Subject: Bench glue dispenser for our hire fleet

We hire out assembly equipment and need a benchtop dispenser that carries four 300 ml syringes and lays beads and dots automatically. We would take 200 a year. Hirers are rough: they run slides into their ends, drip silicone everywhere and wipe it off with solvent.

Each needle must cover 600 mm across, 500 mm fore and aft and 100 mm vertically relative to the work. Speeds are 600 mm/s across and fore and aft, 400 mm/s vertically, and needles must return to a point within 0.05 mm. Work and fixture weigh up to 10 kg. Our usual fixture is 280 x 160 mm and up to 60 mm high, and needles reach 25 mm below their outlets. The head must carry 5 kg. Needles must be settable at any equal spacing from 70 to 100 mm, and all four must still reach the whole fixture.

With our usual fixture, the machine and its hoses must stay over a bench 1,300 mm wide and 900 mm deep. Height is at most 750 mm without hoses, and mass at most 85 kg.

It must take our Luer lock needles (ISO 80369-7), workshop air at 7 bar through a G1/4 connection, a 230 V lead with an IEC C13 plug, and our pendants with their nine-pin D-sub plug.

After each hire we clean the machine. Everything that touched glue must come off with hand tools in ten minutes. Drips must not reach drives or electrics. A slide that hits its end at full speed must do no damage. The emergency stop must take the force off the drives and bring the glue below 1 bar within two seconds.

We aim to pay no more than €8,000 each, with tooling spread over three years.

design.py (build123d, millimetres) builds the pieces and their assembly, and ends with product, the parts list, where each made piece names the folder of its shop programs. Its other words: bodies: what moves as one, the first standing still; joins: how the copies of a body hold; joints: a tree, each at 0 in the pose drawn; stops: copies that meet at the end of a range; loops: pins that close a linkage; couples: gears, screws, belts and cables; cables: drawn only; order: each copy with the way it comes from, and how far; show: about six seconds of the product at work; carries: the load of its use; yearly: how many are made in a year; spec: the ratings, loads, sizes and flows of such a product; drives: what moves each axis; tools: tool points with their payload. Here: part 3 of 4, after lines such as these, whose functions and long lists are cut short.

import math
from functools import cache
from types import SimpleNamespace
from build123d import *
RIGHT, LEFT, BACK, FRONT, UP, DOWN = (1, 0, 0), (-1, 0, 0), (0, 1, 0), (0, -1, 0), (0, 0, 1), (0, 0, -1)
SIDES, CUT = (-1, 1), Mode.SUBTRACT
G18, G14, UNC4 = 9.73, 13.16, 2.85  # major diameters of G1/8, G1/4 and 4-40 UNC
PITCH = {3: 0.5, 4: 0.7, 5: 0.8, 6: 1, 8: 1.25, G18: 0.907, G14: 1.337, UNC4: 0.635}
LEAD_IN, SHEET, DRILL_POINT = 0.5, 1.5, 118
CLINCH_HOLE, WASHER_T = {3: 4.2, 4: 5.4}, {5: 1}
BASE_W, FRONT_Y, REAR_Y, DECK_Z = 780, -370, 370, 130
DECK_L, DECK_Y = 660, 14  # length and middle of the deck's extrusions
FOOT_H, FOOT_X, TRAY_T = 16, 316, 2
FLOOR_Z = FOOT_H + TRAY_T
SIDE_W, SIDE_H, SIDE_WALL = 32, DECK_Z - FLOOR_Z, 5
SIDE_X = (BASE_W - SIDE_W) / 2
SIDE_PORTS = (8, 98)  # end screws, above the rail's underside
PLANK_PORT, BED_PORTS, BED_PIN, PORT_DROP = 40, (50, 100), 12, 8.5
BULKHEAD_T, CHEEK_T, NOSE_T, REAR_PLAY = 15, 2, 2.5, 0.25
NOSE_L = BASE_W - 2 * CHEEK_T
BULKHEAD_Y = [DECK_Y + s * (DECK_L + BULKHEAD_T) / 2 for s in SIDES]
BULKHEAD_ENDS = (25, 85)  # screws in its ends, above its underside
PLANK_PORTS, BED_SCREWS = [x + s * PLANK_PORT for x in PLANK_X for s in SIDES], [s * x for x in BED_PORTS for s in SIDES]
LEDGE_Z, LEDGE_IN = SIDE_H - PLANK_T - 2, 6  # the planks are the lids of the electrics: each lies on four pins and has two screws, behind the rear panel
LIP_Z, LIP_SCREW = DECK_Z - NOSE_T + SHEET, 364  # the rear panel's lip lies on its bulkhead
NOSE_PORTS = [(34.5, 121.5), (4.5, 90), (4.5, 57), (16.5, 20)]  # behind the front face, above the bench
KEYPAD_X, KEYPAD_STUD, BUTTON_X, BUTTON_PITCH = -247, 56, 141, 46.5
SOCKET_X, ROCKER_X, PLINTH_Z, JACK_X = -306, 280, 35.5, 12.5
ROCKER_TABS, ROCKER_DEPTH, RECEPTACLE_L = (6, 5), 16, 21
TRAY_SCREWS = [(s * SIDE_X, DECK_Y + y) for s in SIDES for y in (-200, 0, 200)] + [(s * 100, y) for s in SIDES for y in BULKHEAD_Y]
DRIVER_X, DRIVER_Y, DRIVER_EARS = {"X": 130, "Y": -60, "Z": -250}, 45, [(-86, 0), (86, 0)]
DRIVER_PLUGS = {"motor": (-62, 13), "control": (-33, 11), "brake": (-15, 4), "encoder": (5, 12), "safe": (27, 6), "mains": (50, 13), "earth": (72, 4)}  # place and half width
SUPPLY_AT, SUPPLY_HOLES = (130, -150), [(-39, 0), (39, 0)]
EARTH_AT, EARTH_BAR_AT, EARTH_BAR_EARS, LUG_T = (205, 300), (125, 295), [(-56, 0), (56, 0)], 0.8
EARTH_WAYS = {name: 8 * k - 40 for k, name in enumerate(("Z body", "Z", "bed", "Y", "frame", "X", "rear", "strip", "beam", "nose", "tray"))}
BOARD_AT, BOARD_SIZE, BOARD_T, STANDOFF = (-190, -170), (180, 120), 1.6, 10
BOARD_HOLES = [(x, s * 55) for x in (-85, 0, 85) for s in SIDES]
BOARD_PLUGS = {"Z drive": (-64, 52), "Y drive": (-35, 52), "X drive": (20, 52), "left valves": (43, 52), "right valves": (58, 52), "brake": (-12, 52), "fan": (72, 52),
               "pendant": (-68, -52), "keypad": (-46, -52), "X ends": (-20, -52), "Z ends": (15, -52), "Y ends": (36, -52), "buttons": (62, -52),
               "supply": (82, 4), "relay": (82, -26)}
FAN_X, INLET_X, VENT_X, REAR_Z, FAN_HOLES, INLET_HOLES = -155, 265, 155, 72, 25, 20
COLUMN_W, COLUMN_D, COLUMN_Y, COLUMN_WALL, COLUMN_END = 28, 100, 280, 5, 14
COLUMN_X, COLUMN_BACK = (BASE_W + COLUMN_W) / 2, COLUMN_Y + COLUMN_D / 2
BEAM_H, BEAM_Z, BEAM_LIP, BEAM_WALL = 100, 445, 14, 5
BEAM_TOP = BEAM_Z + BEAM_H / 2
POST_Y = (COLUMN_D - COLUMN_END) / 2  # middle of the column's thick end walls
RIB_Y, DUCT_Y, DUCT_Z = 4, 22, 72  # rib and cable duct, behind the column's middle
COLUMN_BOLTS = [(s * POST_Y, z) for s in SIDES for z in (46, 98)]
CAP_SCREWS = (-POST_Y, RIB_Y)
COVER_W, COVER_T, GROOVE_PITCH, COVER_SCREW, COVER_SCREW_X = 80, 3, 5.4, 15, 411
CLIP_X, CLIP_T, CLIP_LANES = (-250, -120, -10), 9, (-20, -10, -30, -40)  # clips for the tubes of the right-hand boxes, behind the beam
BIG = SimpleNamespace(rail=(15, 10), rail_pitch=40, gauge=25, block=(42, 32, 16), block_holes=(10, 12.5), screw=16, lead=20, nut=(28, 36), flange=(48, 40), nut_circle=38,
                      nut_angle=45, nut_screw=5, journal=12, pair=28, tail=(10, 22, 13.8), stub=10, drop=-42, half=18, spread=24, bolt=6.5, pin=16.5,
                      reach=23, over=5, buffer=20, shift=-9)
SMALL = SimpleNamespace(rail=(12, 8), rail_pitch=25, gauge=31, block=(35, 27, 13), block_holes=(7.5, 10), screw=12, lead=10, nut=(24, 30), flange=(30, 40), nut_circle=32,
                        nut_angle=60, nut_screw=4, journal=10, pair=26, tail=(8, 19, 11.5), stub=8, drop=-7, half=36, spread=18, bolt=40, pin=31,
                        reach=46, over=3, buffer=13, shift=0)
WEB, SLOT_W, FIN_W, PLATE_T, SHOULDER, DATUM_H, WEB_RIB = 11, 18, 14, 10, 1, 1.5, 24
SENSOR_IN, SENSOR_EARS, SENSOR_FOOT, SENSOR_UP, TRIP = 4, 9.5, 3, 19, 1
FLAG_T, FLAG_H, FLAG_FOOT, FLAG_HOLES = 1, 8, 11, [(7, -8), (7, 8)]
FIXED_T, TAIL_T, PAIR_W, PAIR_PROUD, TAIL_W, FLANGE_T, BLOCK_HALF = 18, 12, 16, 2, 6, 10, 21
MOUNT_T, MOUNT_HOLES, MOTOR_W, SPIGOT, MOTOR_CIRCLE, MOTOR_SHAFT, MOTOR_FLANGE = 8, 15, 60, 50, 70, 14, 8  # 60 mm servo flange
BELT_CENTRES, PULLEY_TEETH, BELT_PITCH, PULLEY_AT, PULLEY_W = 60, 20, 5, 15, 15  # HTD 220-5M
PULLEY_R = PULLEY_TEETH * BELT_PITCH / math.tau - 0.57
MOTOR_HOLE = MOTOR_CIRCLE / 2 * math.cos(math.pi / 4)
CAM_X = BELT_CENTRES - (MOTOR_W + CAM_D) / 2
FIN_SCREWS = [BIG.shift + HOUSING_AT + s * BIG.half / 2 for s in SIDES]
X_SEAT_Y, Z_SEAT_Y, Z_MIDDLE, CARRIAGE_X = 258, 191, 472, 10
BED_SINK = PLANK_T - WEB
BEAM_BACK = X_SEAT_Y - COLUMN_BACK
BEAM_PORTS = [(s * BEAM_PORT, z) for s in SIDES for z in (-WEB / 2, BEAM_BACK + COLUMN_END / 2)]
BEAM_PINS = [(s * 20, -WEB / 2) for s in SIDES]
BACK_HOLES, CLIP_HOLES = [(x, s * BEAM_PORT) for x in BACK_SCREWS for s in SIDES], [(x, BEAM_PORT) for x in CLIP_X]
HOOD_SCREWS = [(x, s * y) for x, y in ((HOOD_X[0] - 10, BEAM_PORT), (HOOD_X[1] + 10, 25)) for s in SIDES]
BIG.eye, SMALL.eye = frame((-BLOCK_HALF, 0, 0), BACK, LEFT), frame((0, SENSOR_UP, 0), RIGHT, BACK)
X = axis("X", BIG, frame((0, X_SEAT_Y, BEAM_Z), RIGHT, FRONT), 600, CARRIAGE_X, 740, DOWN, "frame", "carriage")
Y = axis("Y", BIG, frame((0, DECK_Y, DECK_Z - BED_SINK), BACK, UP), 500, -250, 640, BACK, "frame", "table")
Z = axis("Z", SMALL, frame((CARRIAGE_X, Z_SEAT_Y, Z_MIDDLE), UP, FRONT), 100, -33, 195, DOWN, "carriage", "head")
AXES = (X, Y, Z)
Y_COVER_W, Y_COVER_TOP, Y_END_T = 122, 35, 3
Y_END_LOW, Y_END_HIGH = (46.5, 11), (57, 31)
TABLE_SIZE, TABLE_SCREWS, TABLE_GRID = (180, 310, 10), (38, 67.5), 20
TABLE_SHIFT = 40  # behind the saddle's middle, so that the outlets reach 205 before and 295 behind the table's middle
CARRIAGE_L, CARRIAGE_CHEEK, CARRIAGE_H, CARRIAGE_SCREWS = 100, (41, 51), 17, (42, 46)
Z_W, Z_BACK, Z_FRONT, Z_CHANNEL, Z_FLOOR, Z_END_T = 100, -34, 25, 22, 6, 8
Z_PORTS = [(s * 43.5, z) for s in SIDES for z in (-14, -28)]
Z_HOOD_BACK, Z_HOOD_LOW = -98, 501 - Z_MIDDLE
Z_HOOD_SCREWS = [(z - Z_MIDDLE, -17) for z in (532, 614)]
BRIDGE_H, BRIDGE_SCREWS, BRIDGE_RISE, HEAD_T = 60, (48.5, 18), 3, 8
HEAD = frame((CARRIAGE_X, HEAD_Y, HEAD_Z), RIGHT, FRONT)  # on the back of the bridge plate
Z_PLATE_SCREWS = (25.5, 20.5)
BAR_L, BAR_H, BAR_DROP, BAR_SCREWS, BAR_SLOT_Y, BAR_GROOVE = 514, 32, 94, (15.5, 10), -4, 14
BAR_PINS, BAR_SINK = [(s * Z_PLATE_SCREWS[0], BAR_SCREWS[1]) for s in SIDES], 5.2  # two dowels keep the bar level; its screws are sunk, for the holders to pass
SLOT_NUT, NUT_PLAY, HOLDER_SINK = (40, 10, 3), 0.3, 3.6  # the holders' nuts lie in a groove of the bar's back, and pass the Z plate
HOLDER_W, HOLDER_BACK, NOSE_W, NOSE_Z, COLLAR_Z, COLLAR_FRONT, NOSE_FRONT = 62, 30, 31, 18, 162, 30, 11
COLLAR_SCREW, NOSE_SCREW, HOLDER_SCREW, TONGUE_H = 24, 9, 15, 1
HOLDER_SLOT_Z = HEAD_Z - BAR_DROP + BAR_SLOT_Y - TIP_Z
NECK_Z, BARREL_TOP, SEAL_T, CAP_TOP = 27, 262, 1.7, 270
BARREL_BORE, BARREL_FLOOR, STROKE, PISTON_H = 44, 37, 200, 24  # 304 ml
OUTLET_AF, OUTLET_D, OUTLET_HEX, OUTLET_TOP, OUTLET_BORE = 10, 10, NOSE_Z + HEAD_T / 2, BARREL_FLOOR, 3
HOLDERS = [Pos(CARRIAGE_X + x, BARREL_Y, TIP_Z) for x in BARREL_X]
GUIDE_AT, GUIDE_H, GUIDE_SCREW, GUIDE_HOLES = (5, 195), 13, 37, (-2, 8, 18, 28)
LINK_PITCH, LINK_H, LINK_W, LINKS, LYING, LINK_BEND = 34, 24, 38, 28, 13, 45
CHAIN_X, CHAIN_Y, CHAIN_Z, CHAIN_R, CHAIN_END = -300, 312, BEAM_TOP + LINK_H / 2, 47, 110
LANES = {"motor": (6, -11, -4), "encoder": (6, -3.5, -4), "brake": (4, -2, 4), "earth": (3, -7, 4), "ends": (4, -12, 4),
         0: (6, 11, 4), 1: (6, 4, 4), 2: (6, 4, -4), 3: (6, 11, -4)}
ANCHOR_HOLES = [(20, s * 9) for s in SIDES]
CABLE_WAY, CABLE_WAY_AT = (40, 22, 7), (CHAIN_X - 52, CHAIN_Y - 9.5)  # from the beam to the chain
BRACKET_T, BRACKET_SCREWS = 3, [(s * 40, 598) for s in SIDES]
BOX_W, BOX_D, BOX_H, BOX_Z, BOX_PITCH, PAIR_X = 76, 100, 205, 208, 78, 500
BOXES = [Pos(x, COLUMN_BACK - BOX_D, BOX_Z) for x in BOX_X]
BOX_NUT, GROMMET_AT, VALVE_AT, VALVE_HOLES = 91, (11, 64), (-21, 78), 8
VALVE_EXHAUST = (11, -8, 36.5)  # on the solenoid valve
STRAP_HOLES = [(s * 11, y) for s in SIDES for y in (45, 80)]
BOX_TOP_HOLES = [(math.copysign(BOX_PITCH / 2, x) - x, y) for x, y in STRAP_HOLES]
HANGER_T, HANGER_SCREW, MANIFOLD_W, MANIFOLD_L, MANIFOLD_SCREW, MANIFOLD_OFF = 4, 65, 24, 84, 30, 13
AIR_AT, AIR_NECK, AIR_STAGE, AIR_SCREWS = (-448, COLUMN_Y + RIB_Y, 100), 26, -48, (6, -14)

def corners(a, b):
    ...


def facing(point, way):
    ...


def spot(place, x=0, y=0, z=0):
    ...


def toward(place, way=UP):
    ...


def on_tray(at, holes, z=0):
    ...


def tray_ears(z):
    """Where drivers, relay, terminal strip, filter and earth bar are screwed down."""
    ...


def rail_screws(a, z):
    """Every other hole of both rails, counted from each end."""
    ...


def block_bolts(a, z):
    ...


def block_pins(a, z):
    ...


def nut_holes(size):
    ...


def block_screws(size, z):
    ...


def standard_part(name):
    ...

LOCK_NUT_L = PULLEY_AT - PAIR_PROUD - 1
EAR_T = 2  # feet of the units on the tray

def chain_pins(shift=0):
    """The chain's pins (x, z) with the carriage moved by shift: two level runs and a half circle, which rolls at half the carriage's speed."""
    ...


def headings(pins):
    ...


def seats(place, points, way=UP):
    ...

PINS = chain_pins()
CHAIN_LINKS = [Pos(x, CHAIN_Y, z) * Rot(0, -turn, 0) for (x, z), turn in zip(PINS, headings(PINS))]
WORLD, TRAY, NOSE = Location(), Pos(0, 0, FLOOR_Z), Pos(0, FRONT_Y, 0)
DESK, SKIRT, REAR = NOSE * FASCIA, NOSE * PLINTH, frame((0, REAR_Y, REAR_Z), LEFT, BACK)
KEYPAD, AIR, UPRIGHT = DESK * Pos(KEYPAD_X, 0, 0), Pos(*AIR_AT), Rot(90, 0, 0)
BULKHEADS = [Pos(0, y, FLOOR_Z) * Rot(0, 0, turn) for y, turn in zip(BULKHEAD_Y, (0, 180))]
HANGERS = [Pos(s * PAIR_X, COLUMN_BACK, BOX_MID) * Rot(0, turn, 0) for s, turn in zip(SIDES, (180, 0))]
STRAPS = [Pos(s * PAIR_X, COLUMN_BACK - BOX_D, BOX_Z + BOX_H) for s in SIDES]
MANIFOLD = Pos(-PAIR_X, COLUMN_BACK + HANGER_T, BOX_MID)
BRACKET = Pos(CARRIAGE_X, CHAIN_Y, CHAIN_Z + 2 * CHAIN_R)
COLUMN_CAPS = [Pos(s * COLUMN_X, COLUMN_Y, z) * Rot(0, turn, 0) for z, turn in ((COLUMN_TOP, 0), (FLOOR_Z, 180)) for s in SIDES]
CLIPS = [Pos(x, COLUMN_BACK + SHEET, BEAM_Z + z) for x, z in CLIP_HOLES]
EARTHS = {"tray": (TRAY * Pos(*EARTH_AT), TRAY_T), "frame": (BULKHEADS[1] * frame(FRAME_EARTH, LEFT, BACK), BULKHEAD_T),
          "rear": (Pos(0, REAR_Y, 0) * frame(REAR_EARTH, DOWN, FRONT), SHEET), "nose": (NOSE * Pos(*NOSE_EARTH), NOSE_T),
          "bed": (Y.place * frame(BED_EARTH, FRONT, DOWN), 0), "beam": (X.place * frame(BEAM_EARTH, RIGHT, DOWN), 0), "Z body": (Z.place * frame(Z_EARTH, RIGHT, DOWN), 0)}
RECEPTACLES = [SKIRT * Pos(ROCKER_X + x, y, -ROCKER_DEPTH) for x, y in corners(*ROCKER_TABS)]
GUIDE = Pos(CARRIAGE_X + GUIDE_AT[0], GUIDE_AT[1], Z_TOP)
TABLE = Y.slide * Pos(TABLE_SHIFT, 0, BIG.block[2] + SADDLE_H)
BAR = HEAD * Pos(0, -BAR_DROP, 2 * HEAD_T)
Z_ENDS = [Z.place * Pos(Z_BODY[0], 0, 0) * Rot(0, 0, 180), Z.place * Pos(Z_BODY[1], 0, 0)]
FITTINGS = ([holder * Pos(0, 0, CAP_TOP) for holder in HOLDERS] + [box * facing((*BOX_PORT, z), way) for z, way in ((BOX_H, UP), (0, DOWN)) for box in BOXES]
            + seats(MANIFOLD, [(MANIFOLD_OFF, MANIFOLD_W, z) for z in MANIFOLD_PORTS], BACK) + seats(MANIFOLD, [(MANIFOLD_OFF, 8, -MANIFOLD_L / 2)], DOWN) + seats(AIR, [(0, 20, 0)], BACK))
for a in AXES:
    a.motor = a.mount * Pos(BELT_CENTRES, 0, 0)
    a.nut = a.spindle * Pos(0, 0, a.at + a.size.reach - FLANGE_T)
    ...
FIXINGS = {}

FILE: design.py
for a in AXES:
    big, top = a.size is BIG, a.size.block[2]
    FIXINGS |= {
        f"{a.name} rails": (f"ISO4762 M3x{12 if big else 10}", a.on, seats(a.place, rail_screws(a, a.size.rail[1] - 4.5))),
        f"{a.name} blocks": ("ISO4762 M3x8", a.moves, seats(a.slide, block_screws(a.size, top + 5))),
        f"{a.name} nut": (f"ISO7380 M{a.size.nut_screw}x20", a.moves, seats(a.nut, [(x, y, FLANGE_T) for x, y in nut_holes(a.size)])),
        f"{a.name} supports": ("ISO4762 M5x16" if big else "ISO4762 M4x20", a.on, seats(a.place, block_bolts(a, -5 if big else 14))),
        f"{a.name} fixed pins": ("ISO2338 4x10", a.on, seats(a.place, block_pins(a, -WEB - 6 if big else 6)[:2], UP if big else DOWN)),
        f"{a.name} tail pins": ("ISO2338 4x10", a.on, seats(a.place, block_pins(a, -WEB - 6 if big else 6)[2:], UP if big else DOWN)),
        f"{a.name} motor plate": ("ISO4762 M4x16", a.on, seats(a.mount, [(x, y, MOUNT_T) for x, y in corners(MOUNT_HOLES, MOUNT_HOLES)])),
        **{f"{a.name} {row} motor {what}": (kind, a.on, seats(a.motor, [(s * MOTOR_HOLE, t * MOTOR_HOLE, z) for t in SIDES])) for s, row in zip(SIDES, ("inner", "outer"))
           for what, kind, z in (("washers", "ISO7089 M5", MOUNT_T), ("screws", "ISO4762 M5x16", MOUNT_T + WASHER_T[5]))},
        f"{a.name} cam nut": ("ISO10511 M5", a.on, seats(a.mount, [(CAM_X, 0, MOUNT_T)])),
        f"{a.name} screw pulley": ("ISO4026 M4x6", f"{a.name} screw", seats(a.mount, [(-a.size.stub / 2 - 6, 0, PULLEY_AT + PULLEY_W / 2)], LEFT)),
        f"{a.name} motor pulley": ("ISO4026 M4x6", f"{a.name} rotor", seats(a.motor * Rot(0, 0, 180), [(-MOTOR_SHAFT / 2 - 6, 0, PULLEY_AT + PULLEY_W / 2)], LEFT)),
        **{f"{a.name} {end} sensor": ("ISO4762 M3x8", a.on, seats(eye, [(s * SENSOR_EARS, 0, SENSOR_FOOT) for s in SIDES])) for end, eye in zip(("tail", "fixed"), a.eyes)},
        f"{a.name} flag": ("ISO7380 M3x6", a.moves, seats(a.flag, [(x, y, FLAG_T) for x, y in FLAG_HOLES]))}
    if big:
        FIXINGS[f"{a.name} fin"] = ("ISO4762 M5x16", a.moves, seats(a.slide, [(x, 0, top + PLATE_T - 5.5) for x in FIN_SCREWS]))
for s, end, side, place in zip(SIDES, ("front", "rear"), ("left", "right"), BULKHEADS):
    FIXINGS |= {
        f"{end} bed": ("ISO4762 M4x20", "frame", seats(place, [(x, 4.5 - BULKHEAD_T / 2, SIDE_H - PORT_DROP) for x in BED_SCREWS], FRONT)),
        f"{end} ledge": ("ISO2338 4x10", "frame", seats(place, [(x, BULKHEAD_T / 2 - LEDGE_IN, LEDGE_Z) for x in PLANK_PORTS], BACK)),
        f"{end} side rails": ("ISO4762 M6x20", "frame", seats(place, [(t * SIDE_X, 6.5 - BULKHEAD_T / 2, z) for t in SIDES for z in SIDE_PORTS], FRONT)),
        f"{end} bed pins": ("ISO2338 4x10", "frame", seats(Y.place, [(s * (DECK_L / 2 - 6), t * BED_PIN, BED_SINK - PORT_DROP) for t in SIDES], (s, 0, 0))),
        f"{end} end plate": ("ISO7380 M4x10", "frame", seats(Y.place, [(s * (DECK_L / 2 + Y_END_T), t * Y_END_LOW[0], Y_END_LOW[1]) for t in SIDES], (s, 0, 0))),
        f"{end} Y cover": ("ISO4762 M3x10", "frame", seats(Y.place, [(s * (DECK_L / 2 + Y_END_T), t * Y_END_HIGH[0], Y_END_HIGH[1]) for t in SIDES], (s, 0, 0))),
        f"{side} column": ("ISO4762 M8x20", "frame", seats(WORLD, [(s * (BASE_W / 2 - SIDE_WALL), COLUMN_Y + y, z) for y, z in COLUMN_BOLTS], (-s, 0, 0))),
        f"{side} column pins": ("ISO2338 6x12", "frame", seats(WORLD, [(s * (BASE_W / 2 + 8), COLUMN_Y + t * POST_Y, DUCT_Z) for t in SIDES], (-s, 0, 0))),
        f"{side} beam": ("ISO4762 M6x16", "frame", seats(X.place, [(s * (BASE_W / 2 + COLUMN_WALL), y, z) for y, z in BEAM_PORTS], (s, 0, 0))),
        f"{side} beam pins": ("ISO2338 4x10", "frame", seats(X.place, [(s * (BASE_W / 2 - 6), y, z) for y, z in BEAM_PINS], (s, 0, 0))),
        f"{side} cheek": ("ISO7380 M3x8", "frame", seats(NOSE, [(s * BASE_W / 2, y, z) for y, z in NOSE_PORTS], (s, 0, 0))),
        f"{side} panels": ("ISO7380 M4x10", "frame", seats(TRAY, [(s * (NOSE_L / 2 + t), y, z) for y, t in zip(BULKHEAD_Y, (CHEEK_T, REAR_PLAY + SHEET)) for z in BULKHEAD_ENDS], (s, 0, 0)))}
for name, (place, wall) in EARTHS.items():
    if wall:
        FIXINGS |= {f"{name} earth stud": (f"ISO7380 M4x{25 if wall == BULKHEAD_T else 10}", "frame", seats(place, [(0, 0, -wall)], DOWN)),
                    f"{name} earth nut": ("ISO4032 M4", "frame", seats(place, [(0, 0, 2 * LUG_T)]))}
    else:
        FIXINGS[f"{name} earth screw"] = ("ISO7380 M4x8", "carriage" if name == "Z body" else "frame", seats(place, [(0, 0, 2 * LUG_T)]))
for k, (holder, box) in enumerate(zip(HOLDERS, BOXES), 1):
    FIXINGS |= {
        f"box nuts {k}": ("CLINCH M4", "frame", seats(box, [(0, BOX_D - 2 * SHEET, BOX_H / 2 + s * BOX_NUT) for s in SIDES], FRONT)),
        f"strap nuts {k}": ("CLINCH M3", "frame", seats(box, [(x, y, BOX_H - SHEET) for x, y in BOX_TOP_HOLES], DOWN)),
        f"holder {k}": ("ISO4762 M3x16", "head", seats(holder, [(s * x, HOLDER_BACK + HEAD_T, z) for x, z in ((COLLAR_SCREW, COLLAR_Z), (NOSE_SCREW, NOSE_Z)) for s in SIDES], BACK)),
        f"valve {k}": ("ISO7380 M3x8", "frame", seats(box, [(VALVE_AT[0], VALVE_AT[1] + s * VALVE_HOLES, 0) for s in SIDES], DOWN))}
FIXINGS |= {
    "planks": ("ISO4762 M4x20", "frame", seats(BULKHEADS[1], [(x, 4.5 - BULKHEAD_T / 2, SIDE_H - PORT_DROP) for x in PLANK_PORTS], FRONT)),
    "rear lip": ("ISO7380 M4x10", "frame", seats(WORLD, [(s * LIP_SCREW, BULKHEAD_Y[1], LIP_Z) for s in SIDES])),
    "tray": ("ISO7380 M4x10", "frame", seats(TRAY, on_tray((0, 0), TRAY_SCREWS, -TRAY_T), DOWN)),
    "electrics": ("ISO7380 M4x6", "frame", seats(TRAY, tray_ears(EAR_T))),
    "supply": ("ISO7380 M3x6", "frame", seats(TRAY, on_tray(SUPPLY_AT, SUPPLY_HOLES, -TRAY_T), DOWN)),
    "tray nuts": ("CLINCH M4", "frame", seats(TRAY, tray_ears(-TRAY_T), DOWN)),
    "standoffs": (f"STANDOFF M3x{STANDOFF + TRAY_T}", "frame", seats(TRAY, on_tray(BOARD_AT, BOARD_HOLES, -TRAY_T))),
    "keypad nuts": ("ISO10511 M3", "frame", seats(KEYPAD, [(s * KEYPAD_STUD, 0, -NOSE_T) for s in SIDES], DOWN)),
    "board": ("ISO7380 M3x6", "frame", seats(TRAY, on_tray(BOARD_AT, BOARD_HOLES, STANDOFF + BOARD_T))),
    "fan nuts": ("ISO10511 M4", "frame", seats(REAR, [(x - FAN_X, y, -SHEET - 15) for x, y in corners(FAN_HOLES, FAN_HOLES)], DOWN)),
    "fan": ("ISO7380 M4x25", "frame", seats(REAR, [(x - FAN_X, y, 0) for x, y in corners(FAN_HOLES, FAN_HOLES)])),
    "inlet nuts": ("ISO10511 M3", "frame", seats(REAR, [(s * INLET_HOLES - INLET_X, 0, -SHEET) for s in SIDES], DOWN)),
    "inlet": ("ISO7380 M3x10", "frame", seats(REAR, [(s * INLET_HOLES - INLET_X, 0, 3) for s in SIDES])),
    "table": ("ISO4762 M4x16", "table", seats(TABLE, [(x - TABLE_SHIFT, y, TABLE_SIZE[2] - 4.5) for x, y in corners(*TABLE_SCREWS)])),
    "table pins": ("ISO2338 4x10", "table", seats(TABLE, [(-TABLE_SHIFT, s * TABLE_SCREWS[1], -6) for s in SIDES])),
    "column caps": ("ISO7380 M4x10", "frame", [p for cap in COLUMN_CAPS for p in seats(cap, [(0, y, CHEEK_T) for y in CAP_SCREWS])]),
    "beam cover": ("ISO7380 M4x10", "frame", seats(WORLD, [(x, COLUMN_BACK - COLUMN_D - COVER_T, BEAM_Z + z) for x, z in corners(COVER_SCREW_X, COVER_SCREW)], FRONT)),
    "beam back": ("ISO7380 M3x8", "frame", seats(X.place, [(x, y, BEAM_BACK - SHEET) for x, y in BACK_HOLES + HOOD_SCREWS], DOWN)),
    "tube clips": ("ISO4762 M3x16", "frame", [clip * facing((0, CLIP_T, 0), BACK) for clip in CLIPS]),
    "Z body": ("ISO4762 M4x40", "carriage", seats(X.slide, [(x, y, X_SEAT_Y - Z_SEAT_Y - 4.5) for x, y in corners(*CARRIAGE_SCREWS)])),
    "Z body pins": ("ISO2338 4x10", "carriage", seats(X.slide, [(0, s * CARRIAGE_SCREWS[1], BIG.block[2] + CARRIAGE_H - 6) for s in SIDES])),
    "Z ends": ("ISO4762 M4x12", "carriage", [p for end in Z_ENDS for p in seats(end, [(Z_END_T - 4.5, y, z) for y, z in Z_PORTS], RIGHT)]),
    "Z cover": ("ISO7380 M4x10", "carriage", [p for end in Z_ENDS for p in seats(end, [(Z_END_T / 2, s * COVER_SCREW, Z_FRONT + COVER_T) for s in SIDES])]),
    "Z hood": ("ISO7380 M3x8", "carriage", [p for s in SIDES for p in seats(Z.place, [(x, s * (Z_W / 2 + SHEET), z) for x, z in Z_HOOD_SCREWS], (0, s, 0))]),
    "tube guide": ("ISO4762 M3x16", "carriage", seats(GUIDE, [(s * GUIDE_SCREW, 0, GUIDE_H - 3.5) for s in SIDES])),
    "hood nuts": ("CLINCH M4", "carriage", seats(Z.place, [(z - Z_MIDDLE, x, Z_HOOD_BACK) for x, z in BRACKET_SCREWS])),
    "chain bracket": ("ISO7380 M4x8", "carriage", seats(WORLD, [(CARRIAGE_X + x, Z_SEAT_Y - Z_HOOD_BACK + SHEET + BRACKET_T, z) for x, z in BRACKET_SCREWS], BACK)),
    "chain fixed end": ("ISO7380 M3x8", "frame", seats(WORLD, [(CHAIN_X - x, CHAIN_Y + y, BEAM_TOP + 2) for x, y in ANCHOR_HOLES])),
    "chain moving end": ("ISO7380 M3x6", "carriage", seats(BRACKET, [(CHAIN_END - x, y, LINK_H / 2 - 2) for x, y in ANCHOR_HOLES], DOWN)),
    "hangers": ("ISO7380 M5x12", "frame", [p for hanger in HANGERS for p in seats(hanger, [(COLUMN_X - PAIR_X, HANGER_T, s * HANGER_SCREW) for s in SIDES], BACK)]),
    "boxes": ("ISO7380 M4x10", "frame", [p for hanger in HANGERS for p in seats(hanger, [(x, HANGER_T, z) for x, z in corners(BOX_PITCH / 2, BOX_NUT)], BACK)]),
    "straps": ("ISO7380 M3x6", "frame", [p for strap in STRAPS for p in seats(strap, [(x, y, SHEET) for x, y in STRAP_HOLES])]),
    "manifold": ("ISO4762 M4x25", "frame", seats(MANIFOLD, [(0, MANIFOLD_W - 2.8, s * MANIFOLD_SCREW) for s in SIDES], BACK)),
    "filter bracket": ("ISO7380 M4x10", "frame", seats(WORLD, [(-COLUMN_X - COLUMN_W / 2 - BRACKET_T, AIR_AT[1], AIR_AT[2] + z) for z in AIR_SCREWS], LEFT)),
    "bridge plate": ("ISO4762 M5x16", "head", seats(HEAD, [(x, y, HEAD_T) for x, y in corners(*BRIDGE_SCREWS)])),
    "Z plate": ("ISO4762 M5x16", "head", seats(HEAD, [(x, y, 2 * HEAD_T) for x, y in corners(*Z_PLATE_SCREWS)])),
    "Z plate pins": ("ISO2338 6x12", "head", seats(HEAD, [(s * Z_PLATE_SCREWS[0], 0, 2) for s in SIDES])),
    "bridge pins": ("ISO2338 4x10", "head", seats(HEAD, [(s * BRIDGE_SCREWS[0], 0, -6) for s in SIDES])),
    "crossbar": ("ISO4762 M5x10", "head", seats(BAR, [(s * BAR_SCREWS[0], BAR_SCREWS[1], HEAD_T - BAR_SINK) for s in SIDES])),
    "crossbar pins": ("ISO2338 5x12", "head", seats(BAR, [(x, y, -6) for x, y in BAR_PINS])),
    "holders": ("ISO4762 M4x12", "head", [p for holder in HOLDERS for p in seats(holder, [(s * HOLDER_SCREW, HOLDER_BACK + HOLDER_SINK, HOLDER_SLOT_Z) for s in SIDES], FRONT)]),
    "outlet locks": ("ISO4762 M4x8", "head", [holder * facing((0, 0.02 - OUTLET_D / 2 - 8, NOSE_Z), FRONT) for holder in HOLDERS])}
KINDS = {"ISO4762": "Cap screw", "ISO7380": "Button screw", "ISO4026": "Set screw", "ISO2338": "Dowel", "ISO7089": "Washer", "ISO4032": "Nut", "ISO10511": "Nylon nut",
         "CLINCH": "Clinch nut", "STANDOFF": "Standoff"}


def fixing_name(standard):
    kind, size = standard.split()
    return f"{KINDS[kind]} {size}"

def all_of(standard):
    """Every copy of one standard part, in its seat."""
    piece = standard_part(standard)
    return [place * piece for kind, _, places in FIXINGS.values() if kind == standard for place in places]


def fixings(name):
    """The copies of one set."""
    standard = FIXINGS[name][0]
    owners = [owner for owner, (kind, _, places) in FIXINGS.items() if kind == standard for _ in places]
    return [f"{fixing_name(standard)}-{k}" for k, owner in enumerate(owners, 1) if owner == name]


def each(places, piece, shift=WORLD):
    return [place * shift * piece for place in places]


# ================================================================ Product
SILVER, WHITE, BLACK = "#dfe4e1 anodised aluminium", "#dde3e0 paint", "black plastic"


def made(material, finish, *names):
    return {name: {"folder": name.lower().replace(" ", "_"), "material": material, "finish": finish} for name in names}


def bought(name, material, finish, grams=None, threads=()):
    return {"bought": name, "material": material, "finish": finish} | ({"grams": grams} if grams else {}) | ({"threads": list(threads)} if threads else {})


def thread(male, d, z0, z1, points=((0, 0),), pitch=None):
    return [{"male": male, "d": d, "pitch": pitch or PITCH[d], "from": [x, y, z0], "to": [x, y, z1]} for x, y in points]


def side_thread(d, start, end):
    return [{"male": False, "d": d, "pitch": PITCH[d], "from": start, "to": end}]


def bought_pulley(d):
    return bought(f"timing pulley HTD 5M, 20 teeth, keyed bore {d}", "aluminium", "aluminium", threads=side_thread(4, [-PULLEY_R + 2, 0, PULLEY_W / 2], [-d / 2, 0, PULLEY_W / 2]))


SERVO, Z_SERVO = (f"AC servo motor 230 V {rating} 3000 rpm, 60 flange tapped M5, 17-bit encoder{brake}" for rating, brake in (("400 W 1.27 Nm", ""), ("200 W 0.64 Nm", ", spring brake")))
FLANGE_THREADS = thread(False, 5, 0, -MOTOR_FLANGE, corners(MOTOR_HOLE, MOTOR_HOLE))
PAIR, Z_PAIR = "angular contact bearing pair 7001 DF, sealed", "angular contact bearing pair 7000 DF, sealed"
CHAIN, GAUGE, FITTING = "drag chain 18 x 30, pitch 34, R47", "panel pressure gauge 40 mm, 0 to 1 MPa, push-in port", "push-in fitting G1/8 for 6 mm tube, thread coated with sealant"
AIR_UNIT, KEYS = "air service unit G1/4: water separator, filter-regulator and gauge, 1 MPa", "keypad unit with three-digit display, 5 V 0.5 W, serial"
REGULATOR, STOP = "air regulator AR2000, 0.05 to 0.7 MPa, locking knob", "emergency stop switch 22 mm, 2 NC, twist release, 24 V 3 A"
ROCKER, SOCKET, BARREL = "rocker switch KCD4, two poles, 250 V 16 A", "D-sub socket DE-9", "dispensing barrel 300 ml with wiper piston, 0.7 MPa"

pieces = {
    **made("aluminium 6063-T6", SILVER, "Left side rail", "Right side rail", "Deck plank", "Nose", "Y bed", "Y cover", "Left column", "Right column", "Beam", "Beam cover", "Z body", "Z cover"),
    **made("aluminium 6061-T6", SILVER, "Bulkhead", "Saddle", "Table", "X carriage", "Z bottom plate", "Z top plate", "Z slide", "Bridge plate", "Z plate", "Crossbar", "Holder plate", "Collar",
           "Nose support", "Nut housing", "Fixed block", "Tail block", "Z fixed block", "Z tail block", "Motor plate", "Manifold"),
    **made("aluminium 5052-H32", SILVER, "Nose cheek", "Y end plate", "Column cap", "Beam back"),
    **made("steel DC01", WHITE, "Rear panel", "X motor hood", "Z motor hood", "Chain bracket", "Air box", "Air box cover", "Box hanger", "Box strap"),
    **made("galvanised steel DX51D", "zinc steel", "Tray", "Home flag", "Z home flag", "Slot nut"),
    **made("steel DC01", "black paint", "Filter bracket"),
    **made("brass C360", "nickel", "Outlet adapter", "Lock collar"),
    **made("acetal (POM)", BLACK, "Tube guide"),
    **made("FR4", "green plastic", "Controller board"),
    **{fixing_name(kind): {"bought": kind, "finish": "blackened steel" if kind.startswith(("ISO4762", "ISO4026")) else "stainless steel"} for kind, _, _ in FIXINGS.values()},
    "Foot": bought("rubber machine foot 38 x 16 with M8 stud", "rubber", "black rubber", threads=thread(True, 8, FOOT_H, FOOT_H + 15)),
    "Thumb screw": bought("knurled thumb screw M4x8", "brass", "brass", threads=thread(True, 4, 0, -8)),
    "Barrel": bought(BARREL, "PP", "#d3d8d5 plastic", threads=thread(True, 50, 243, BARREL_TOP, pitch=3) + thread(False, 6, NECK_Z, BARREL_FLOOR)),
    "Piston": bought(BARREL, "HDPE", "white plastic"),
    "Cap seal": bought("flat seal 42 x 49.6 x 2", "rubber EPDM", "black rubber"),
    "Outlet seal": bought("flat seal 5 x 8 x 1", "rubber EPDM", "black rubber"),
    "Barrel cap": bought("screw cap for a 300 ml barrel", "PP", "#0f62b4 plastic", threads=thread(False, 50, 240, BARREL_TOP + SEAL_T, pitch=3) + thread(False, G18, CAP_TOP, BARREL_TOP + SEAL_T)),
    "Fitting": bought(FITTING, "brass", "nickel", threads=thread(True, G18, 0, -6.5)),
    "Release collar": bought(FITTING, "acetal (POM)", BLACK),
    "Female fitting": bought("female push-in fitting G1/8 for 6 mm tube", "brass", "nickel", threads=thread(False, G18, 0, 7)),
    "Thrust bearing inner": bought(PAIR, "steel", "steel", 14),
    "Thrust bearing outer": bought(PAIR, "steel", "steel", 30),
    "Z thrust bearing inner": bought(Z_PAIR, "steel", "steel", 12),
    "Z thrust bearing outer": bought(Z_PAIR, "steel", "steel", 27),
    "Shim": bought("shim ring DIN 988 20 x 28", "steel", "steel"),
    "Z shim": bought("shim ring DIN 988 19 x 26", "steel", "steel"),
    "Tail bearing inner": {"bought": "BEARING 6900"},
    "Tail bearing outer": {"bought": "BEARING 6900"},
    "Z tail bearing inner": {"bought": "BEARING 698"},
    "Z tail bearing outer": {"bought": "BEARING 698"},
    "Lock nut": bought("spindle lock nut M12x1 with collar", "steel", "blackened steel", threads=thread(False, 12, 0, LOCK_NUT_L, pitch=1)),
    "Z lock nut": bought("spindle lock nut M10x1 with collar", "steel", "blackened steel", threads=thread(False, 10, 0, LOCK_NUT_L, pitch=1)),
    "Key": bought("parallel key DIN 6885 B 3x3x10", "steel", "steel"),
    "Z key": bought("parallel key DIN 6885 B 2x2x10", "steel", "steel"),
    "Servo": bought(SERVO, "aluminium", "black paint", 900, FLANGE_THREADS),
    "Servo rotor": bought(SERVO, "steel", "steel", 290),
    "Z servo": bought(Z_SERVO, "aluminium", "black paint", 920, FLANGE_THREADS),
    "Z servo rotor": bought(Z_SERVO, "steel", "steel", 230),
    "Motor pulley": bought_pulley(MOTOR_SHAFT),
    "Screw pulley": bought_pulley(BIG.stub),
    "Z screw pulley": bought_pulley(SMALL.stub),
    "Belt": bought("timing belt HTD 220-5M-10", "rubber", "black rubber"),
    "Tension cam": bought("eccentric stud M5, 1 mm throw, hexagon socket", "steel", "blackened steel", threads=thread(True, 5, MOUNT_T - 2, PULLEY_AT + 1)),
    "Buffer": bought("ring buffer for a 16 mm ball screw, 28 x 20, polyurethane 85 Shore A", "TPU", "#c8862a plastic"),
    "Z buffer": bought("ring buffer for a 12 mm ball screw, 26 x 13, polyurethane 85 Shore A", "TPU", "#c8862a plastic"),
    "Home sensor": bought("slotted optical sensor 24 V 15 mA, NPN", "ABS", BLACK),
    "Chain fixed end": bought(CHAIN, "PA6", "#1c2326 plastic"),
    "Chain link": bought(CHAIN, "PA6", "#1c2326 plastic"),
    "Chain moving end": bought(CHAIN, "PA6", "#1c2326 plastic"),
    "Strain relief": bought("split strain relief insert, nine ways", "rubber", "black rubber"),
    "Hood grommet": bought("grommet for a 30 mm hole", "rubber", "black rubber"),
    "Box grommet": bought("grommet for a 20 mm hole", "rubber", "black rubber"),
    "Column grommet": bought("sleeve grommet for a 12 mm hole", "rubber", "black rubber"),
    "Beam grommet": bought("oblong grommet for a 40 x 22 slot", "rubber", "black rubber"),
    "Base duct grommet": bought("oblong sleeve grommet for a 48 x 22 slot", "rubber", "black rubber"),
    "Beam duct grommet": bought("oblong grommet for an 88 x 22 slot", "rubber", "black rubber"),
    "Deck seal": bought("sponge rubber cord 4 mm, NBR, closed cell", "foam", "grey rubber"),
    "Tube clip": bought("clip for four 6 mm tubes", "PA6", BLACK),
    "Gauge": bought(GAUGE, "steel", "chrome", 60, thread(True, 40, 0, -20, pitch=1.5)),
    "Gauge dial": bought(GAUGE, "aluminium", "white paint"),
    "Gauge pointer": bought(GAUGE, "aluminium", "black paint"),
    "Gauge window": bought(GAUGE, "PC", "clear"),
    "Gauge nut": bought("knurled panel ring M40x1.5", "PA6", BLACK, threads=thread(False, 40, 0, 6, pitch=1.5)),
    "Regulator": bought(REGULATOR, "aluminium", "black paint", 160, thread(True, 30, -SHEET, 10, pitch=1.5)),
    "Regulator knob": bought(REGULATOR, "acetal (POM)", BLACK),
    "Regulator nut": bought("knurled panel ring M30x1.5", "PA6", BLACK, threads=thread(False, 30, 0, 7, pitch=1.5)),
    "Throttle": bought("panel needle valve G1/8, with friction gland and push-in inlet", "brass", "nickel", 50, thread(True, 12, -SHEET, 5, pitch=1) + thread(True, 5, 5, 11) + thread(False, G18, -26, -18)),
    "Throttle nut": bought("panel nut M12x1", "brass", "blackened steel", threads=thread(False, 12, 0, 3, pitch=1)),
    "Throttle knob": bought("knurled knob 20 mm, M5", "ABS", BLACK, threads=thread(False, 5, 5, 13)),
    "Venturi": bought("vacuum ejector G1/8, 0.5 nozzle, push-in ports", "aluminium", "aluminium", threads=thread(True, G18, 0, 6)),
    "Solenoid valve": bought("solenoid poppet valve 3/2, normally closed, 24 V 3 W, vacuum to 0.8 MPa, Cv 0.2, push-in ports, G1/8 exhaust", "aluminium", "dark grey paint", 120,
                             thread(False, 3, 0, 8, [(0, s * VALVE_HOLES) for s in SIDES]) + side_thread(G18, list(VALVE_EXHAUST), [VALVE_EXHAUST[0] - 8, *VALVE_EXHAUST[1:]])),
    "Dump valve": bought("exhaust check valve G1/8 with silencer and 4 mm push-in branch, 4 mm bore, opens at 5 kPa", "brass", "nickel", 25, thread(True, G18, 0, -6)),
    "Air unit": bought(AIR_UNIT, "aluminium", "#cfd0c4 paint", 300, thread(True, 30, AIR_NECK, 40, pitch=1.5) + side_thread(G18, [0, 20, 0], [0, 11, 0])
                       + side_thread(G14, [0, AIR_STAGE - 28, 0], [0, AIR_STAGE - 14, 0])),
    "Air unit knob": bought(AIR_UNIT, "acetal (POM)", "#6c7a72 plastic"),
    "Air unit nut": bought("knurled bracket ring M30x1.5", "PA6", "#b9c2ba plastic", threads=thread(False, 30, 0, 7, pitch=1.5)),
    "Air bowl": bought(AIR_UNIT, "PC", "clear"),
    "Sight dome": bought(AIR_UNIT, "PC", "clear"),
    "Inlet fitting": bought("push-in fitting G1/4 for 8 mm tube, thread coated with sealant", "brass", "black paint", threads=thread(True, G14, 0, -8)),
    "Air gauge": bought(AIR_UNIT, "ABS", BLACK),
    "Air gauge bezel": bought(AIR_UNIT, "steel", "chrome"),
    "Air gauge dial": bought(AIR_UNIT, "aluminium", "white paint"),
    "Air gauge pointer": bought(AIR_UNIT, "aluminium", "black paint"),
    "Air gauge window": bought(AIR_UNIT, "PC", "clear"),
    "Keypad": bought(KEYS, "ABS", "#22363f plastic", 60, thread(True, 3, 0, -8, [(s * KEYPAD_STUD, 0) for s in SIDES])),
    "Keypad face": bought(KEYS, "PC", "#7f919b plastic"),
    "Keypad display": bought(KEYS, "PC", "#18201f plastic"),
    "Program key": bought(KEYS, "ABS", "#f0502c plastic"),
    "Jog key": bought(KEYS, "ABS", "#14b0f0 plastic"),
    "Run key": bought(KEYS, "ABS", "#e03c20 plastic"),
    "Push button": bought("stainless push button 19 mm, 2 NO, 24 V 2 A", "stainless steel", "stainless steel", 22, thread(True, 19, 0, -16, pitch=1)),
    "Button nut": bought("panel nut M19x1", "brass", "nickel", threads=thread(False, 19, 0, 3, pitch=1)),
    "Stop switch": bought(STOP, "PA6", BLACK, threads=thread(True, 22, 0, -14, pitch=1)),
    "Stop mushroom": bought(STOP, "PA6", "#d21420 plastic"),
    "Stop nut": bought("knurled panel ring M22x1", "PA6", BLACK, threads=thread(False, 22, 0, 6, pitch=1)),
    "Mains switch": bought(ROCKER, "PA6", BLACK),
    "Rocker": bought(ROCKER, "PC", "#d8200f plastic"),
    "Receptacle": bought("insulated push-on receptacle 6.3 mm", "PA6", "#2a62c8 plastic"),
    "Pendant socket": bought(SOCKET, "steel", "nickel", 6, thread(False, UNC4, 0, -4, [(s * JACK_X, 0) for s in SIDES])),
    "Socket insert": bought(SOCKET, "PBT-GF30", "#12569c plastic"),
    "Jack post": bought("hexagon jack post 4-40 UNC", "brass", "nickel", threads=thread(True, UNC4, 0, -6.5)),
    "Servo driver": bought("servo driver 230 V 400 W, 2.8 A, 8.5 A peak, step and direction, two-channel STO, dynamic brake, limit inputs, brake output", "ABS", "dark grey plastic", 780),
    "Power supply": bought("enclosed power supply 230 V to 24 V 100 W", "aluminium", "aluminium", 340, thread(False, 3, 0, 5, SUPPLY_HOLES)),
    "Relay": bought("safety relay 24 V 2 W, two channels, monitored reset, three force-guided NO contacts 6 A", "PBT-GF30", "#e2c21c plastic", 190),
    "Terminal strip": bought("covered terminal strip, 4 ways, 250 V 15 A", "PA6", BLACK, 30),
    "Mains filter": bought("mains filter 250 V 10 A", "steel", "nickel", 170),
    "Mains inlet": bought("mains inlet IEC 60320 C14 with fuse T10 A, 250 V", "PA6", BLACK),
    "Fan": bought("fan 60 x 15, 24 V 1.5 W", "PBT-GF30", BLACK),
    "Earth lug": bought("earth ring terminal M4", "copper", "tin"),
    "Toothed washer": bought("toothed lock washer DIN 6797 A 4.3", "steel", "zinc steel"),
    "Earth bar": bought("earth bar, eleven screw terminals", "brass", "brass")}
for a in AXES:
    guide, spindle = f"linear guide MGN{a.size.rail[0]}C, {a.rail} long, two blocks", f"ball screw {a.size.screw} x {a.size.lead}, C5, {a.travel} stroke, ends machined"
    locked = a.end + FIXED_T + PAIR_PROUD
    pieces |= {f"{a.name} rail": bought(guide, "steel", "steel"),
               f"{a.name} block": bought(guide, "steel", "steel", threads=thread(False, 3, a.size.block[2], a.size.block[2] - 4, corners(*a.size.block_holes))),
               f"{a.name} ball screw": bought(spindle, "steel", "steel", threads=thread(True, a.size.journal, locked - 2, locked + LOCK_NUT_L + 1, pitch=1)),
               f"{a.name} ball nut": bought(spindle, "steel", "steel")}


def copies(name, *numbers):
    return [f"{name}-{k}" for k in numbers]


def of(a, *names):
    """The copies of these drive pieces that belong to one axis."""
    return [f"{a.name} {name.lower()}-1" if f"{a.name} {name.lower()}" in pieces else f"{name}-{AXES.index(a) + 1}" for name in names]


FOUR = (1, 2, 3, 4)
BODY_OF_NUT = {"X": "Nut housing-1", "Y": "Nut housing-2", "Z": "Z slide-1"}
bodies = {"frame": [], "table": ["Saddle-1", "Table-1"],
          "carriage": [f"{name}-1" for name in ("X carriage", "Z body", "Z bottom plate", "Z top plate", "Z cover", "Z motor hood", "Hood grommet", "Tube guide", "Chain bracket", "Chain moving end")],
          "head": ["Bridge plate-1", "Z plate-1", "Crossbar-1"] + [c for name in ("Holder plate", "Slot nut", "Collar", "Nose support", "Outlet adapter", "Lock collar", "Outlet seal", "Thumb screw",
                                                                                 "Barrel", "Cap seal", "Barrel cap", "Fitting", "Release collar") for c in copies(name, *FOUR)]}
bodies["carriage"] += [f"{name}-{list(EARTHS).index('Z body') + 1}" for name in ("Toothed washer", "Earth lug")]
joints, stops, couples = [], [], []
joins = [["Mains switch-1", "Nose-1", "snap"], ["Strain relief-1", "Chain link-1", "snap"], ["Strain relief-2", f"Chain link-{LINKS}", "snap"]]
joins += [[f"Lock collar-{k}", f"Outlet adapter-{k}", "press"] for k in FOUR] + [[f"Receptacle-{k}", "Mains switch-1", "press"] for k in FOUR]
PRESSED = {"front bed pins": "Y bed-1", "rear bed pins": "Y bed-1", "left column pins": "Left column-1", "right column pins": "Right column-1", "left beam pins": "Beam-1",
           "right beam pins": "Beam-1", "table pins": "Saddle-1", "Z body pins": "X carriage-1", "Z plate pins": "Bridge plate-1",
           "bridge pins": "Z slide-1", "crossbar pins": "Z plate-1", "front ledge": "Bulkhead-1", "rear ledge": "Bulkhead-2",
           "hood nuts": "Z motor hood-1", "tray nuts": "Tray-1", "standoffs": "Tray-1", **{f"{name} nuts {k}": f"Air box-{k}" for name in ("box", "strap") for k in FOUR}}
for k, a in enumerate(AXES):
    a.sensors, a.buffers = copies("Home sensor", 2 * k + 1, 2 * k + 2), copies("Z buffer", 1, 2) if a is Z else copies("Buffer", 2 * k + 1, 2 * k + 2)
    along, ends = toward(a.place, RIGHT), [s * (a.travel / 2 + a.size.over) - a.at for s in SIDES]
    spindle, rotor = f"{a.name} screw", f"{a.name} rotor"
    bodies[a.on] += copies(f"{a.name} rail", 1, 2) + a.buffers + a.sensors
    bodies[a.on] += of(a, "Fixed block", "Tail block", "Shim", "Thrust bearing outer", "Tail bearing outer", "Motor plate", "Tension cam", "Servo", "Belt")
    bodies[a.moves] += copies(f"{a.name} block", *FOUR) + of(a, "Ball nut", "Home flag") + [BODY_OF_NUT[a.name]]
    bodies[spindle] = of(a, "Ball screw", "Thrust bearing inner", "Tail bearing inner", "Lock nut", "Key", "Screw pulley")
    bodies[rotor] = of(a, "Servo rotor", "Motor pulley")
    joints += [{"name": a.name, "type": "slide", "on": a.on, "moves": a.moves, "at": spot(a.slide), "axis": along, "range": ends},
               {"name": spindle, "type": "hinge", "on": a.on, "moves": spindle, "at": spot(a.mount), "axis": along},
               {"name": rotor, "type": "hinge", "on": a.on, "moves": rotor, "at": spot(a.motor), "axis": along}]
    strikers = ["Z slide-1" if a is Z else of(a, "Ball nut")[0], *of(a, "Ball nut")]
    stops += [{"joint": a.name, "at": end, "between": pair} for end, *pair in zip(ends, strikers, a.buffers)]
    joins += [[stop, block, "press"] for stop, block in zip(a.buffers, of(a, "Tail block", "Fixed block"))]
    couples += [{"follows": spindle, "drive": a.name, "ratio": -360 / a.size.lead, "between": of(a, "Ball screw", "Ball nut"), "unit": True},
                {"follows": rotor, "drive": spindle, "between": of(a, "Motor pulley", "Screw pulley"), "belt": of(a, "Belt")[0]}]
    joins.append([*of(a, "Tail bearing inner", "Ball screw"), "press"])  # its outer ring floats in the block
    PRESSED |= {f"{a.name} fixed pins": of(a, "Fixed block")[0], f"{a.name} tail pins": of(a, "Tail block")[0]}
for k, place in enumerate(HOLDERS, 1):  # the air drives each piston down its barrel
    name, full = f"piston {k}", BARREL_FLOOR + STROKE
    bodies[name] = [f"Piston-{k}"]
    joints.append({"name": name, "type": "slide", "on": "head", "moves": name, "at": spot(place, z=full + PISTON_H - 4), "axis": DOWN, "range": [0, STROKE], "holds_by": "load"})
    stops.append({"joint": name, "at": STROKE, "between": [f"Piston-{k}", f"Barrel-{k}"]})
joins += [[pin, host, "press"] for name, host in PRESSED.items() for pin in fixings(name)]
for name, (_, body, _) in FIXINGS.items():
    bodies[body] += fixings(name)


def link_body(k):
    """The first links are hinged too, but never leave the beam and count as frame"""
    return "frame" if k <= LYING else "carriage" if k > LINKS else f"link {k}"


def link_bends(shift=0):
    turns = headings(chain_pins(shift))
    return {link_body(k): turns[k - 1] - turns[k - 2] for k in range(LYING + 1, LINKS + 1)}


BENDS = link_bends()
for k in range(LYING + 1, LINKS + 1):
    name, (x, z) = link_body(k), PINS[k - 1]
    bodies[name] = [f"Chain link-{k}"] + ["Strain relief-2"] * (k == LINKS)
    joints.append({"name": name, "type": "hinge", "on": link_body(k - 1), "moves": name, "at": [x, CHAIN_Y, z], "axis": FRONT, "range": [-BENDS[name], LINK_BEND - BENDS[name]], "limp": True})


# ---------------------------------------------------------------- Order of assembly
def put(names, way=None, travel=40):
    return [{"put": [names] if isinstance(names, str) else names} | ({"from": list(way), "travel": travel} if way else {})]


def group(name, steps, way, travel):
    return [{"group": name, "steps": steps}] + put(f"@{name}", way, travel)


def fasten(*names, extra=0):
    """One step for each way from which the screws of a set go in."""
    steps = []
    for name in names:
        standard, _, places = FIXINGS[name]
        ways = [tuple(toward(place)) for place in places]
        for way in dict.fromkeys(ways):
            steps += put([copy for copy, own in zip(fixings(name), ways) if own == way], way, int(standard.partition("x")[2] or 0) + extra + (30 if " M6" in standard or " M8" in standard else 13))
    return steps


def guides(a):
    out = toward(a.place)
    return put(copies(f"{a.name} rail", 1, 2), out) + fasten(f"{a.name} rails") + [step for k, s in zip((1, 2), SIDES) for step in put(copies(f"{a.name} block", k, k + 2), toward(a.place, (s, 0, 0)), a.rail / 2 - s * a.at + 60)]


def drive(a):
    """The spindle is built on the bench and dowelled in; then come motor and belt."""
    n, ahead, behind = a.name, toward(a.place, RIGHT), toward(a.place, LEFT)
    tail, fixed = (put(of(a, f"{end.title()} block")) + fasten(f"{n} {end} pins") + put(sensor, toward(eye)) + fasten(f"{n} {end} sensor")
                   for end, sensor, eye in zip(("tail", "fixed"), a.sensors, a.eyes))
    tail += put(of(a, "Tail bearing inner", "Tail bearing outer"), ahead) + put(a.buffers[0], ahead)
    spindle = (put(of(a, "Ball screw", "Ball nut")) + put(BODY_OF_NUT[n], behind, a.end + a.at + 80) + fasten(f"{n} nut") + put(of(a, "Home flag"), toward(a.flag)) + fasten(f"{n} flag")
               + group(f"{n} fixed end", fixed + put(a.buffers[1], behind), ahead, 90) + put(of(a, "Shim"), ahead, 60) + put(of(a, "Thrust bearing inner", "Thrust bearing outer"), ahead, 60)
               + put(of(a, "Lock nut"), ahead) + put(of(a, "Key"), toward(a.mount, RIGHT)) + group(f"{n} tail end", tail, behind, 50))
    motor = (put(of(a, "Motor plate")) + put(of(a, "Tension cam"), behind) + fasten(f"{n} cam nut") + put(of(a, "Servo", "Servo rotor"), behind)
             + fasten(f"{n} inner motor washers", f"{n} inner motor screws"))
    # The endless belt is looped on the motor's pulley and slid over the other. The cam tensions it to 50 N a span and is locked; then the motor's screws are tightened, all from this side
    return (group(f"{n} spindle", spindle, toward(a.place, DOWN if a.size is BIG else UP), 100) + fasten(f"{n} supports")
            + group(f"{n} motor", motor, ahead, 150)
            + fasten(f"{n} motor plate") + put(of(a, "Motor pulley", "Screw pulley"), ahead) + fasten(f"{n} screw pulley", f"{n} motor pulley")
            + [{"put": of(a, "Belt"), "in_place": "wound"}] + fasten(f"{n} outer motor washers", f"{n} outer motor screws"))


def earthed(name):
    k, (place, wall) = list(EARTHS).index(name) + 1, EARTHS[name]
    lug = put(f"Toothed washer-{k}", toward(place), 15) + put(f"Earth lug-{k}", toward(place), 15)
    return fasten(f"{name} earth stud") + lug + fasten(f"{name} earth nut") if wall else lug + fasten(f"{name} earth screw")


def sealed(name, side, way, travel):
    """A plank or side rail with the cord in its groove."""
    cord = ["Deck plank-1", "Deck plank-2", "Left side rail-1", "Deck plank-3", "Deck plank-4", "Right side rail-1"].index(name) + 1
    return group(name, put(name) + put(f"Deck seal-{cord}", (-side, 0, 0), 10), way, travel)


def column(k, side):
    name, inward = ("left", "right")[k - 1], (-side, 0, 0)
    steps = put(f"{name.title()} column-1") + fasten(f"{name} column pins") + put(f"Beam duct grommet-{k}", inward, 10)
    return group(f"{name} column", steps, (side, 0, 0), 20) + [{"put": [copy], "path": [[-50 * side, 0, 0], [0, 0, DECK_Z]]} for copy in fixings(f"{name} column") + [f"Base duct grommet-{k}"]]


def with_collar(k):
    return [f"Fitting-{k}", f"Release collar-{k}"]


def air_box(k):
    steps = (put(f"Air box-{k}") + fasten(f"box nuts {k}", f"strap nuts {k}") + put([f"{name}-{k}" for name in ("Gauge", "Gauge dial", "Gauge pointer", "Gauge window")], FRONT, 50)
             + put(f"Gauge nut-{k}", BACK, 110) + put([f"Regulator-{k}", f"Regulator knob-{k}"], BACK, 140) + put(f"Regulator nut-{k}", FRONT)
             + put(f"Throttle-{k}", BACK, 120) + put(f"Throttle nut-{k}", FRONT) + put(f"Throttle knob-{k}", FRONT) + put(f"Venturi-{k}", BACK, 90)
             + put(with_collar(4 + k), UP) + put(f"Female fitting-{k}", DOWN, 10) + put(with_collar(8 + k), DOWN) + put(f"Female fitting-{4 + k}", UP, 10)
             + group(f"valve {k}", put(f"Solenoid valve-{k}") + put(f"Dump valve-{k}", RIGHT, 10), LEFT, 50) + fasten(f"valve {k}")
             + put(f"Air box cover-{k}", BACK, 110) + put(f"Box grommet-{k}", BACK, 10))
    return group(f"air box {k}", steps, FRONT, 120)


def holder(k):
    return group(f"holder {k}", put(f"Holder plate-{k}") + put([f"Collar-{k}", f"Nose support-{k}"], FRONT) + fasten(f"holder {k}"), FRONT, 20)


def charged_barrel(k):
    """Closed on the bench, and dropped into its holder."""
    outlet = put(f"Outlet adapter-{k}") + put(f"Lock collar-{k}", DOWN, 20) + put(f"Outlet seal-{k}", UP, 20)
    steps = put([f"Barrel-{k}", f"Piston-{k}"]) + group(f"outlet {k}", outlet, DOWN, 15) + put(f"Cap seal-{k}", UP) + put(f"Barrel cap-{k}", UP) + put(with_collar(k), UP)
    return group(f"barrel {k}", steps, UP, COLLAR_Z + HEAD_T)


OUT, IN = toward(DESK), toward(DESK, DOWN)
console = (put("Nose-1") + earthed("nose")
           + put(["Keypad-1", "Keypad face-1", "Keypad display-1"] + copies("Program key", 1, 2, 3) + copies("Jog key", *range(1, 7)) + copies("Run key", 1, 2), OUT)
           + fasten("keypad nuts") + put(copies("Push button", *FOUR), OUT) + put(copies("Button nut", *FOUR), IN) + put(["Stop switch-1", "Stop mushroom-1"], OUT, 50)
           + put("Stop nut-1", IN, 50) + put(["Mains switch-1", "Rocker-1"], FRONT) + put(copies("Receptacle", *FOUR), BACK, 15)
           + put(["Pendant socket-1", "Socket insert-1"], BACK) + put(copies("Jack post", 1, 2), FRONT)
           + put("Nose cheek-1", LEFT) + put("Nose cheek-2", RIGHT) + fasten("left cheek", "right cheek"))
electrics = (put("Tray-1") + fasten("tray nuts", "standoffs") + earthed("tray") + put("Controller board-1", UP)
             + put(copies("Servo driver", 1, 2, 3) + ["Power supply-1", "Relay-1", "Terminal strip-1", "Mains filter-1", "Earth bar-1"], UP) + fasten("board", "electrics", "supply"))
x_axis = (put("Beam-1") + put("Beam grommet-1", UP, 15) + fasten("left beam pins", "right beam pins") + earthed("beam") + guides(X) + drive(X)
          + put("X carriage-1", FRONT) + fasten("X blocks", "X fin", "Z body pins"))
# Built lying flat; rails and blocks are pushed against their datum edges as they are screwed down
z_axis = (put("Z body-1") + earthed("Z body") + guides(Z) + drive(Z) + fasten("Z blocks", "bridge pins") + put("Z bottom plate-1", DOWN) + put("Z top plate-1", UP) + fasten("Z ends"))
air_service = ["Air unit-1", "Air unit knob-1", "Air bowl-1", "Air bowl-2", "Sight dome-1"] + [f"Air gauge{name}-1" for name in ("", " bezel", " dial", " pointer", " window")]
order = (
    put("Y bed-1") + fasten("front bed pins", "rear bed pins") + earthed("bed") + guides(Y) + drive(Y) + put("Saddle-1", UP) + fasten("Y blocks", "Y fin", "table pins")
    + group("front bulkhead", put("Bulkhead-1") + fasten("front ledge"), FRONT, 40) + fasten("front bed")
    + sealed("Left side rail-1", -1, LEFT, 40) + sealed("Right side rail-1", 1, RIGHT, 40) + fasten("front side rails")
    + group("rear bulkhead", put("Bulkhead-2") + fasten("rear ledge") + earthed("frame"), BACK, 40) + fasten("rear bed", "rear side rails")
    + group("electrics", electrics, DOWN, 100) + fasten("tray") + put(copies("Foot", *FOUR), DOWN)
    + column(1, -1) + group("X axis", x_axis, RIGHT, 20) + fasten("left beam") + column(2, 1) + fasten("right beam")
    + put("Beam cover-1", FRONT) + put(["Beam back-1", "X motor hood-1"], BACK, 80) + put(copies("Column cap", 1, 2), UP) + put(copies("Column cap", 3, 4), DOWN)
    + fasten("beam cover", "beam back", "column caps") + put(copies("Tube clip", 1, 2, 3), BACK) + fasten("tube clips")
    + group("Z axis", z_axis, FRONT, 130) + fasten("Z body")
    + put("Z cover-1", FRONT) + group("Z hood", put("Z motor hood-1") + fasten("hood nuts") + put("Hood grommet-1", RIGHT, 10), BACK, 110)
    + put("Tube guide-1", UP) + fasten("Z cover", "Z hood", "tube guide")
    + group("chain bracket", put("Chain bracket-1") + put("Chain moving end-1", DOWN) + fasten("chain moving end"), BACK, 60) + fasten("chain bracket")
    + put("Chain fixed end-1", UP) + fasten("chain fixed end")
    + [{"put": [name], "in_place": "opened"} for name in copies("Chain link", *range(1, LINKS + 1))]  # each link's cheeks spring over the next one's studs
    + [{"put": [name], "path": [[-26, 0, 0], [0, 0, z]]} for name, z in zip(copies("Strain relief", 1, 2), (26, -26))]
    + put(copies("Box hanger", 1, 2), BACK) + fasten("hangers") + put(copies("Column grommet", 1, 2), BACK)
    + [step for k in FOUR for step in air_box(k)] + fasten("boxes") + put(copies("Box strap", 1, 2), UP) + fasten("straps")
    + group("manifold", put("Manifold-1") + [step for k in range(13, 18) for step in put(with_collar(k), toward(FITTINGS[k - 1]))], BACK, 20) + fasten("manifold")
    + put("Filter bracket-1", LEFT) + fasten("filter bracket") + put(air_service, LEFT, 60) + put("Air unit nut-1", UP, 52) + put(with_collar(18), BACK) + put("Inlet fitting-1", FRONT)
    # All is plugged in from above; then the planks are lowered on to their pins, off which they lift for service
    + group("console", console, FRONT, 70) + [step for k in FOUR for step in sealed(f"Deck plank-{k}", SIDES[k > 2], UP, 20)] + fasten("planks")
    + group("rear panel", put("Rear panel-1") + earthed("rear") + put("Fan-1", FRONT) + put("Mains inlet-1", BACK) + fasten("fan", "fan nuts", "inlet", "inlet nuts"), BACK, 50)
    + fasten("left panels", "right panels", "rear lip")
    + put("Y cover-1", UP) + put("Y end plate-1", FRONT) + put("Y end plate-2", BACK) + fasten("front end plate", "rear end plate", "front Y cover", "rear Y cover") + put("Table-1", UP) + fasten("table")
    + group("bridge plate", put("Bridge plate-1") + fasten("Z plate pins"), FRONT, 20) + fasten("bridge plate") + group("Z plate", put("Z plate-1") + fasten("crossbar pins"), FRONT, 40) + fasten("Z plate")
    + group("crossbar", put("Crossbar-1") + put(copies("Slot nut", *FOUR), BACK, 10) + [step for k in FOUR for step in holder(k)] + fasten("holders"), FRONT, 30) + fasten("crossbar")
    + [step for k in FOUR for step in charged_barrel(k)] + fasten("outlet locks") + put(copies("Thumb screw", *FOUR), FRONT))


# ---------------------------------------------------------------- Cables and tubes
def laid(body, d, route, bend=4):
    """Straight runs between corners, each rounded to so many diameters or to what the runs allow."""
    points = [Vector(*p) for p in route]
    ways = [(q - p).normalized() for p, q in zip(points, points[1:])]
    need = [0, *(bend * d * math.tan(math.radians(a.get_angle(b)) / 2) for a, b in zip(ways, ways[1:])), 0]
    fits = [min(1, ((q - p).length - 1) / max(a + b, 0.01)) for p, q, a, b in zip(points, points[1:], need, need[1:])]
    through = [(points[0], ways[0])]
    for k in range(1, len(ways)):
        reach = need[k] * min(fits[k - 1], fits[k])
        through += [(points[k] - ways[k - 1] * reach, ways[k - 1]), (points[k] + ways[k] * reach, ways[k])]
    return [[body, [round(v, 2) for v in p], [round(v, 4) for v in way]] for p, way in through + [(points[-1], ways[-1])]]


def in_chain(y, z):
    """One lane through the links."""
    return [[link_body(k), spot(link, LINK_PITCH / 2, y, z), toward(link, RIGHT)] for k, link in enumerate(CHAIN_LINKS, 1) if k == 1 or k >= LYING]


def cable(d, route, finish="black rubber", then=(), bend=4):
    return {"d": d, "finish": finish, "through": laid("frame", d, route, bend) + list(then)}


def from_board(plug, z, aside=0):
    x, y = BOARD_AT[0] + BOARD_PLUGS[plug][0] + aside, BOARD_AT[1] + BOARD_PLUGS[plug][1]
    return [(x, y, FLOOR_Z + STANDOFF + BOARD_T), (x, y, z)]


def from_driver(name, plug, out, aside=0):
    return [(DRIVER_X[name] + DRIVER_PLUGS[plug][0] + aside, DRIVER_Y + 80 + y, FLOOR_Z + 20) for y in (0, out)]


def to_driver(name, plug, out, z, aside=0, ahead=0):
    """Down to the plug from a run at that height, starting so far before it."""
    (x, y, low), end = from_driver(name, plug, out, aside)[::-1]
    return [(x + ahead, y, z), (x, y, low), end]


def control(name, *via):
    drop = to_driver(name, "control", 22, 76)
    return cable(5, from_board(f"{name} drive", 52 if via else 76) + [*via, (drop[0][0], -30, 76), *drop], "grey rubber")


def to_sensor(eye, across, along, slant=0):
    return [spot(eye, across * (4.4 + x), along * y, 6.5) for x, y in ((slant, 14), (0, 3.5))]


def x_motor_lead(plug, y, at, turn, ledge):
    """Up the right column, and out of the nut's way on to the beam's rear ledge."""
    over = BEAM_Z - 32
    rise = [(DRIVER_X["X"] + DRIVER_PLUGS[plug][0], y, 58), (410, y, 58), (410, y, over)]
    return cable(6, from_driver("X", plug, 65) + rise + [(turn, y, over), (ledge, y + 20, over), spot(X.motor, -27, -32, at), spot(X.motor, -10, -36, at)])


def to_z_unit(name, start, x, y, end):
    """Into the left column, up it, over the tail block into the beam, and through the chain. The thin cables run outside the thick ones."""
    d, across, up = LANES[name]
    lane, top, over = CHAIN_Y + across, CHAIN_Z + up, BEAM_Z + 33 + up
    rise = [(x, y, start[-1][2]), (x, y, over), (CABLE_WAY_AT[0] - 13 - up, y, over), (CABLE_WAY_AT[0] + 9 - up, lane, top), (CHAIN_X - 5, lane, top)]
    drop = [spot(BRACKET, CHAIN_END + along, across, -up) for along in (13, up / 2 - 2)]
    return cable(d, start + rise, then=in_chain(across, up) + laid("carriage", d, drop + end))


def to_bar(way, out):
    """To one terminal of the earth bar, from so far behind it."""
    x, y = EARTH_BAR_AT[0] + EARTH_WAYS[way], EARTH_BAR_AT[1]
    return [(x, y + off, FLOOR_Z + 6) for off in (out, math.copysign(4, out))]


def earth_wire(start, way, out):
    return cable(3, start + to_bar(way, out), EARTH)


def from_lug(name, aside=0):
    return [spot(EARTHS[name][0], x, aside, LUG_T + 3) for x in (15, 29)]


def from_receptacle(k):
    return [spot(RECEPTACLES[k], z=-RECEPTACLE_L - z) for z in (0, 30)]
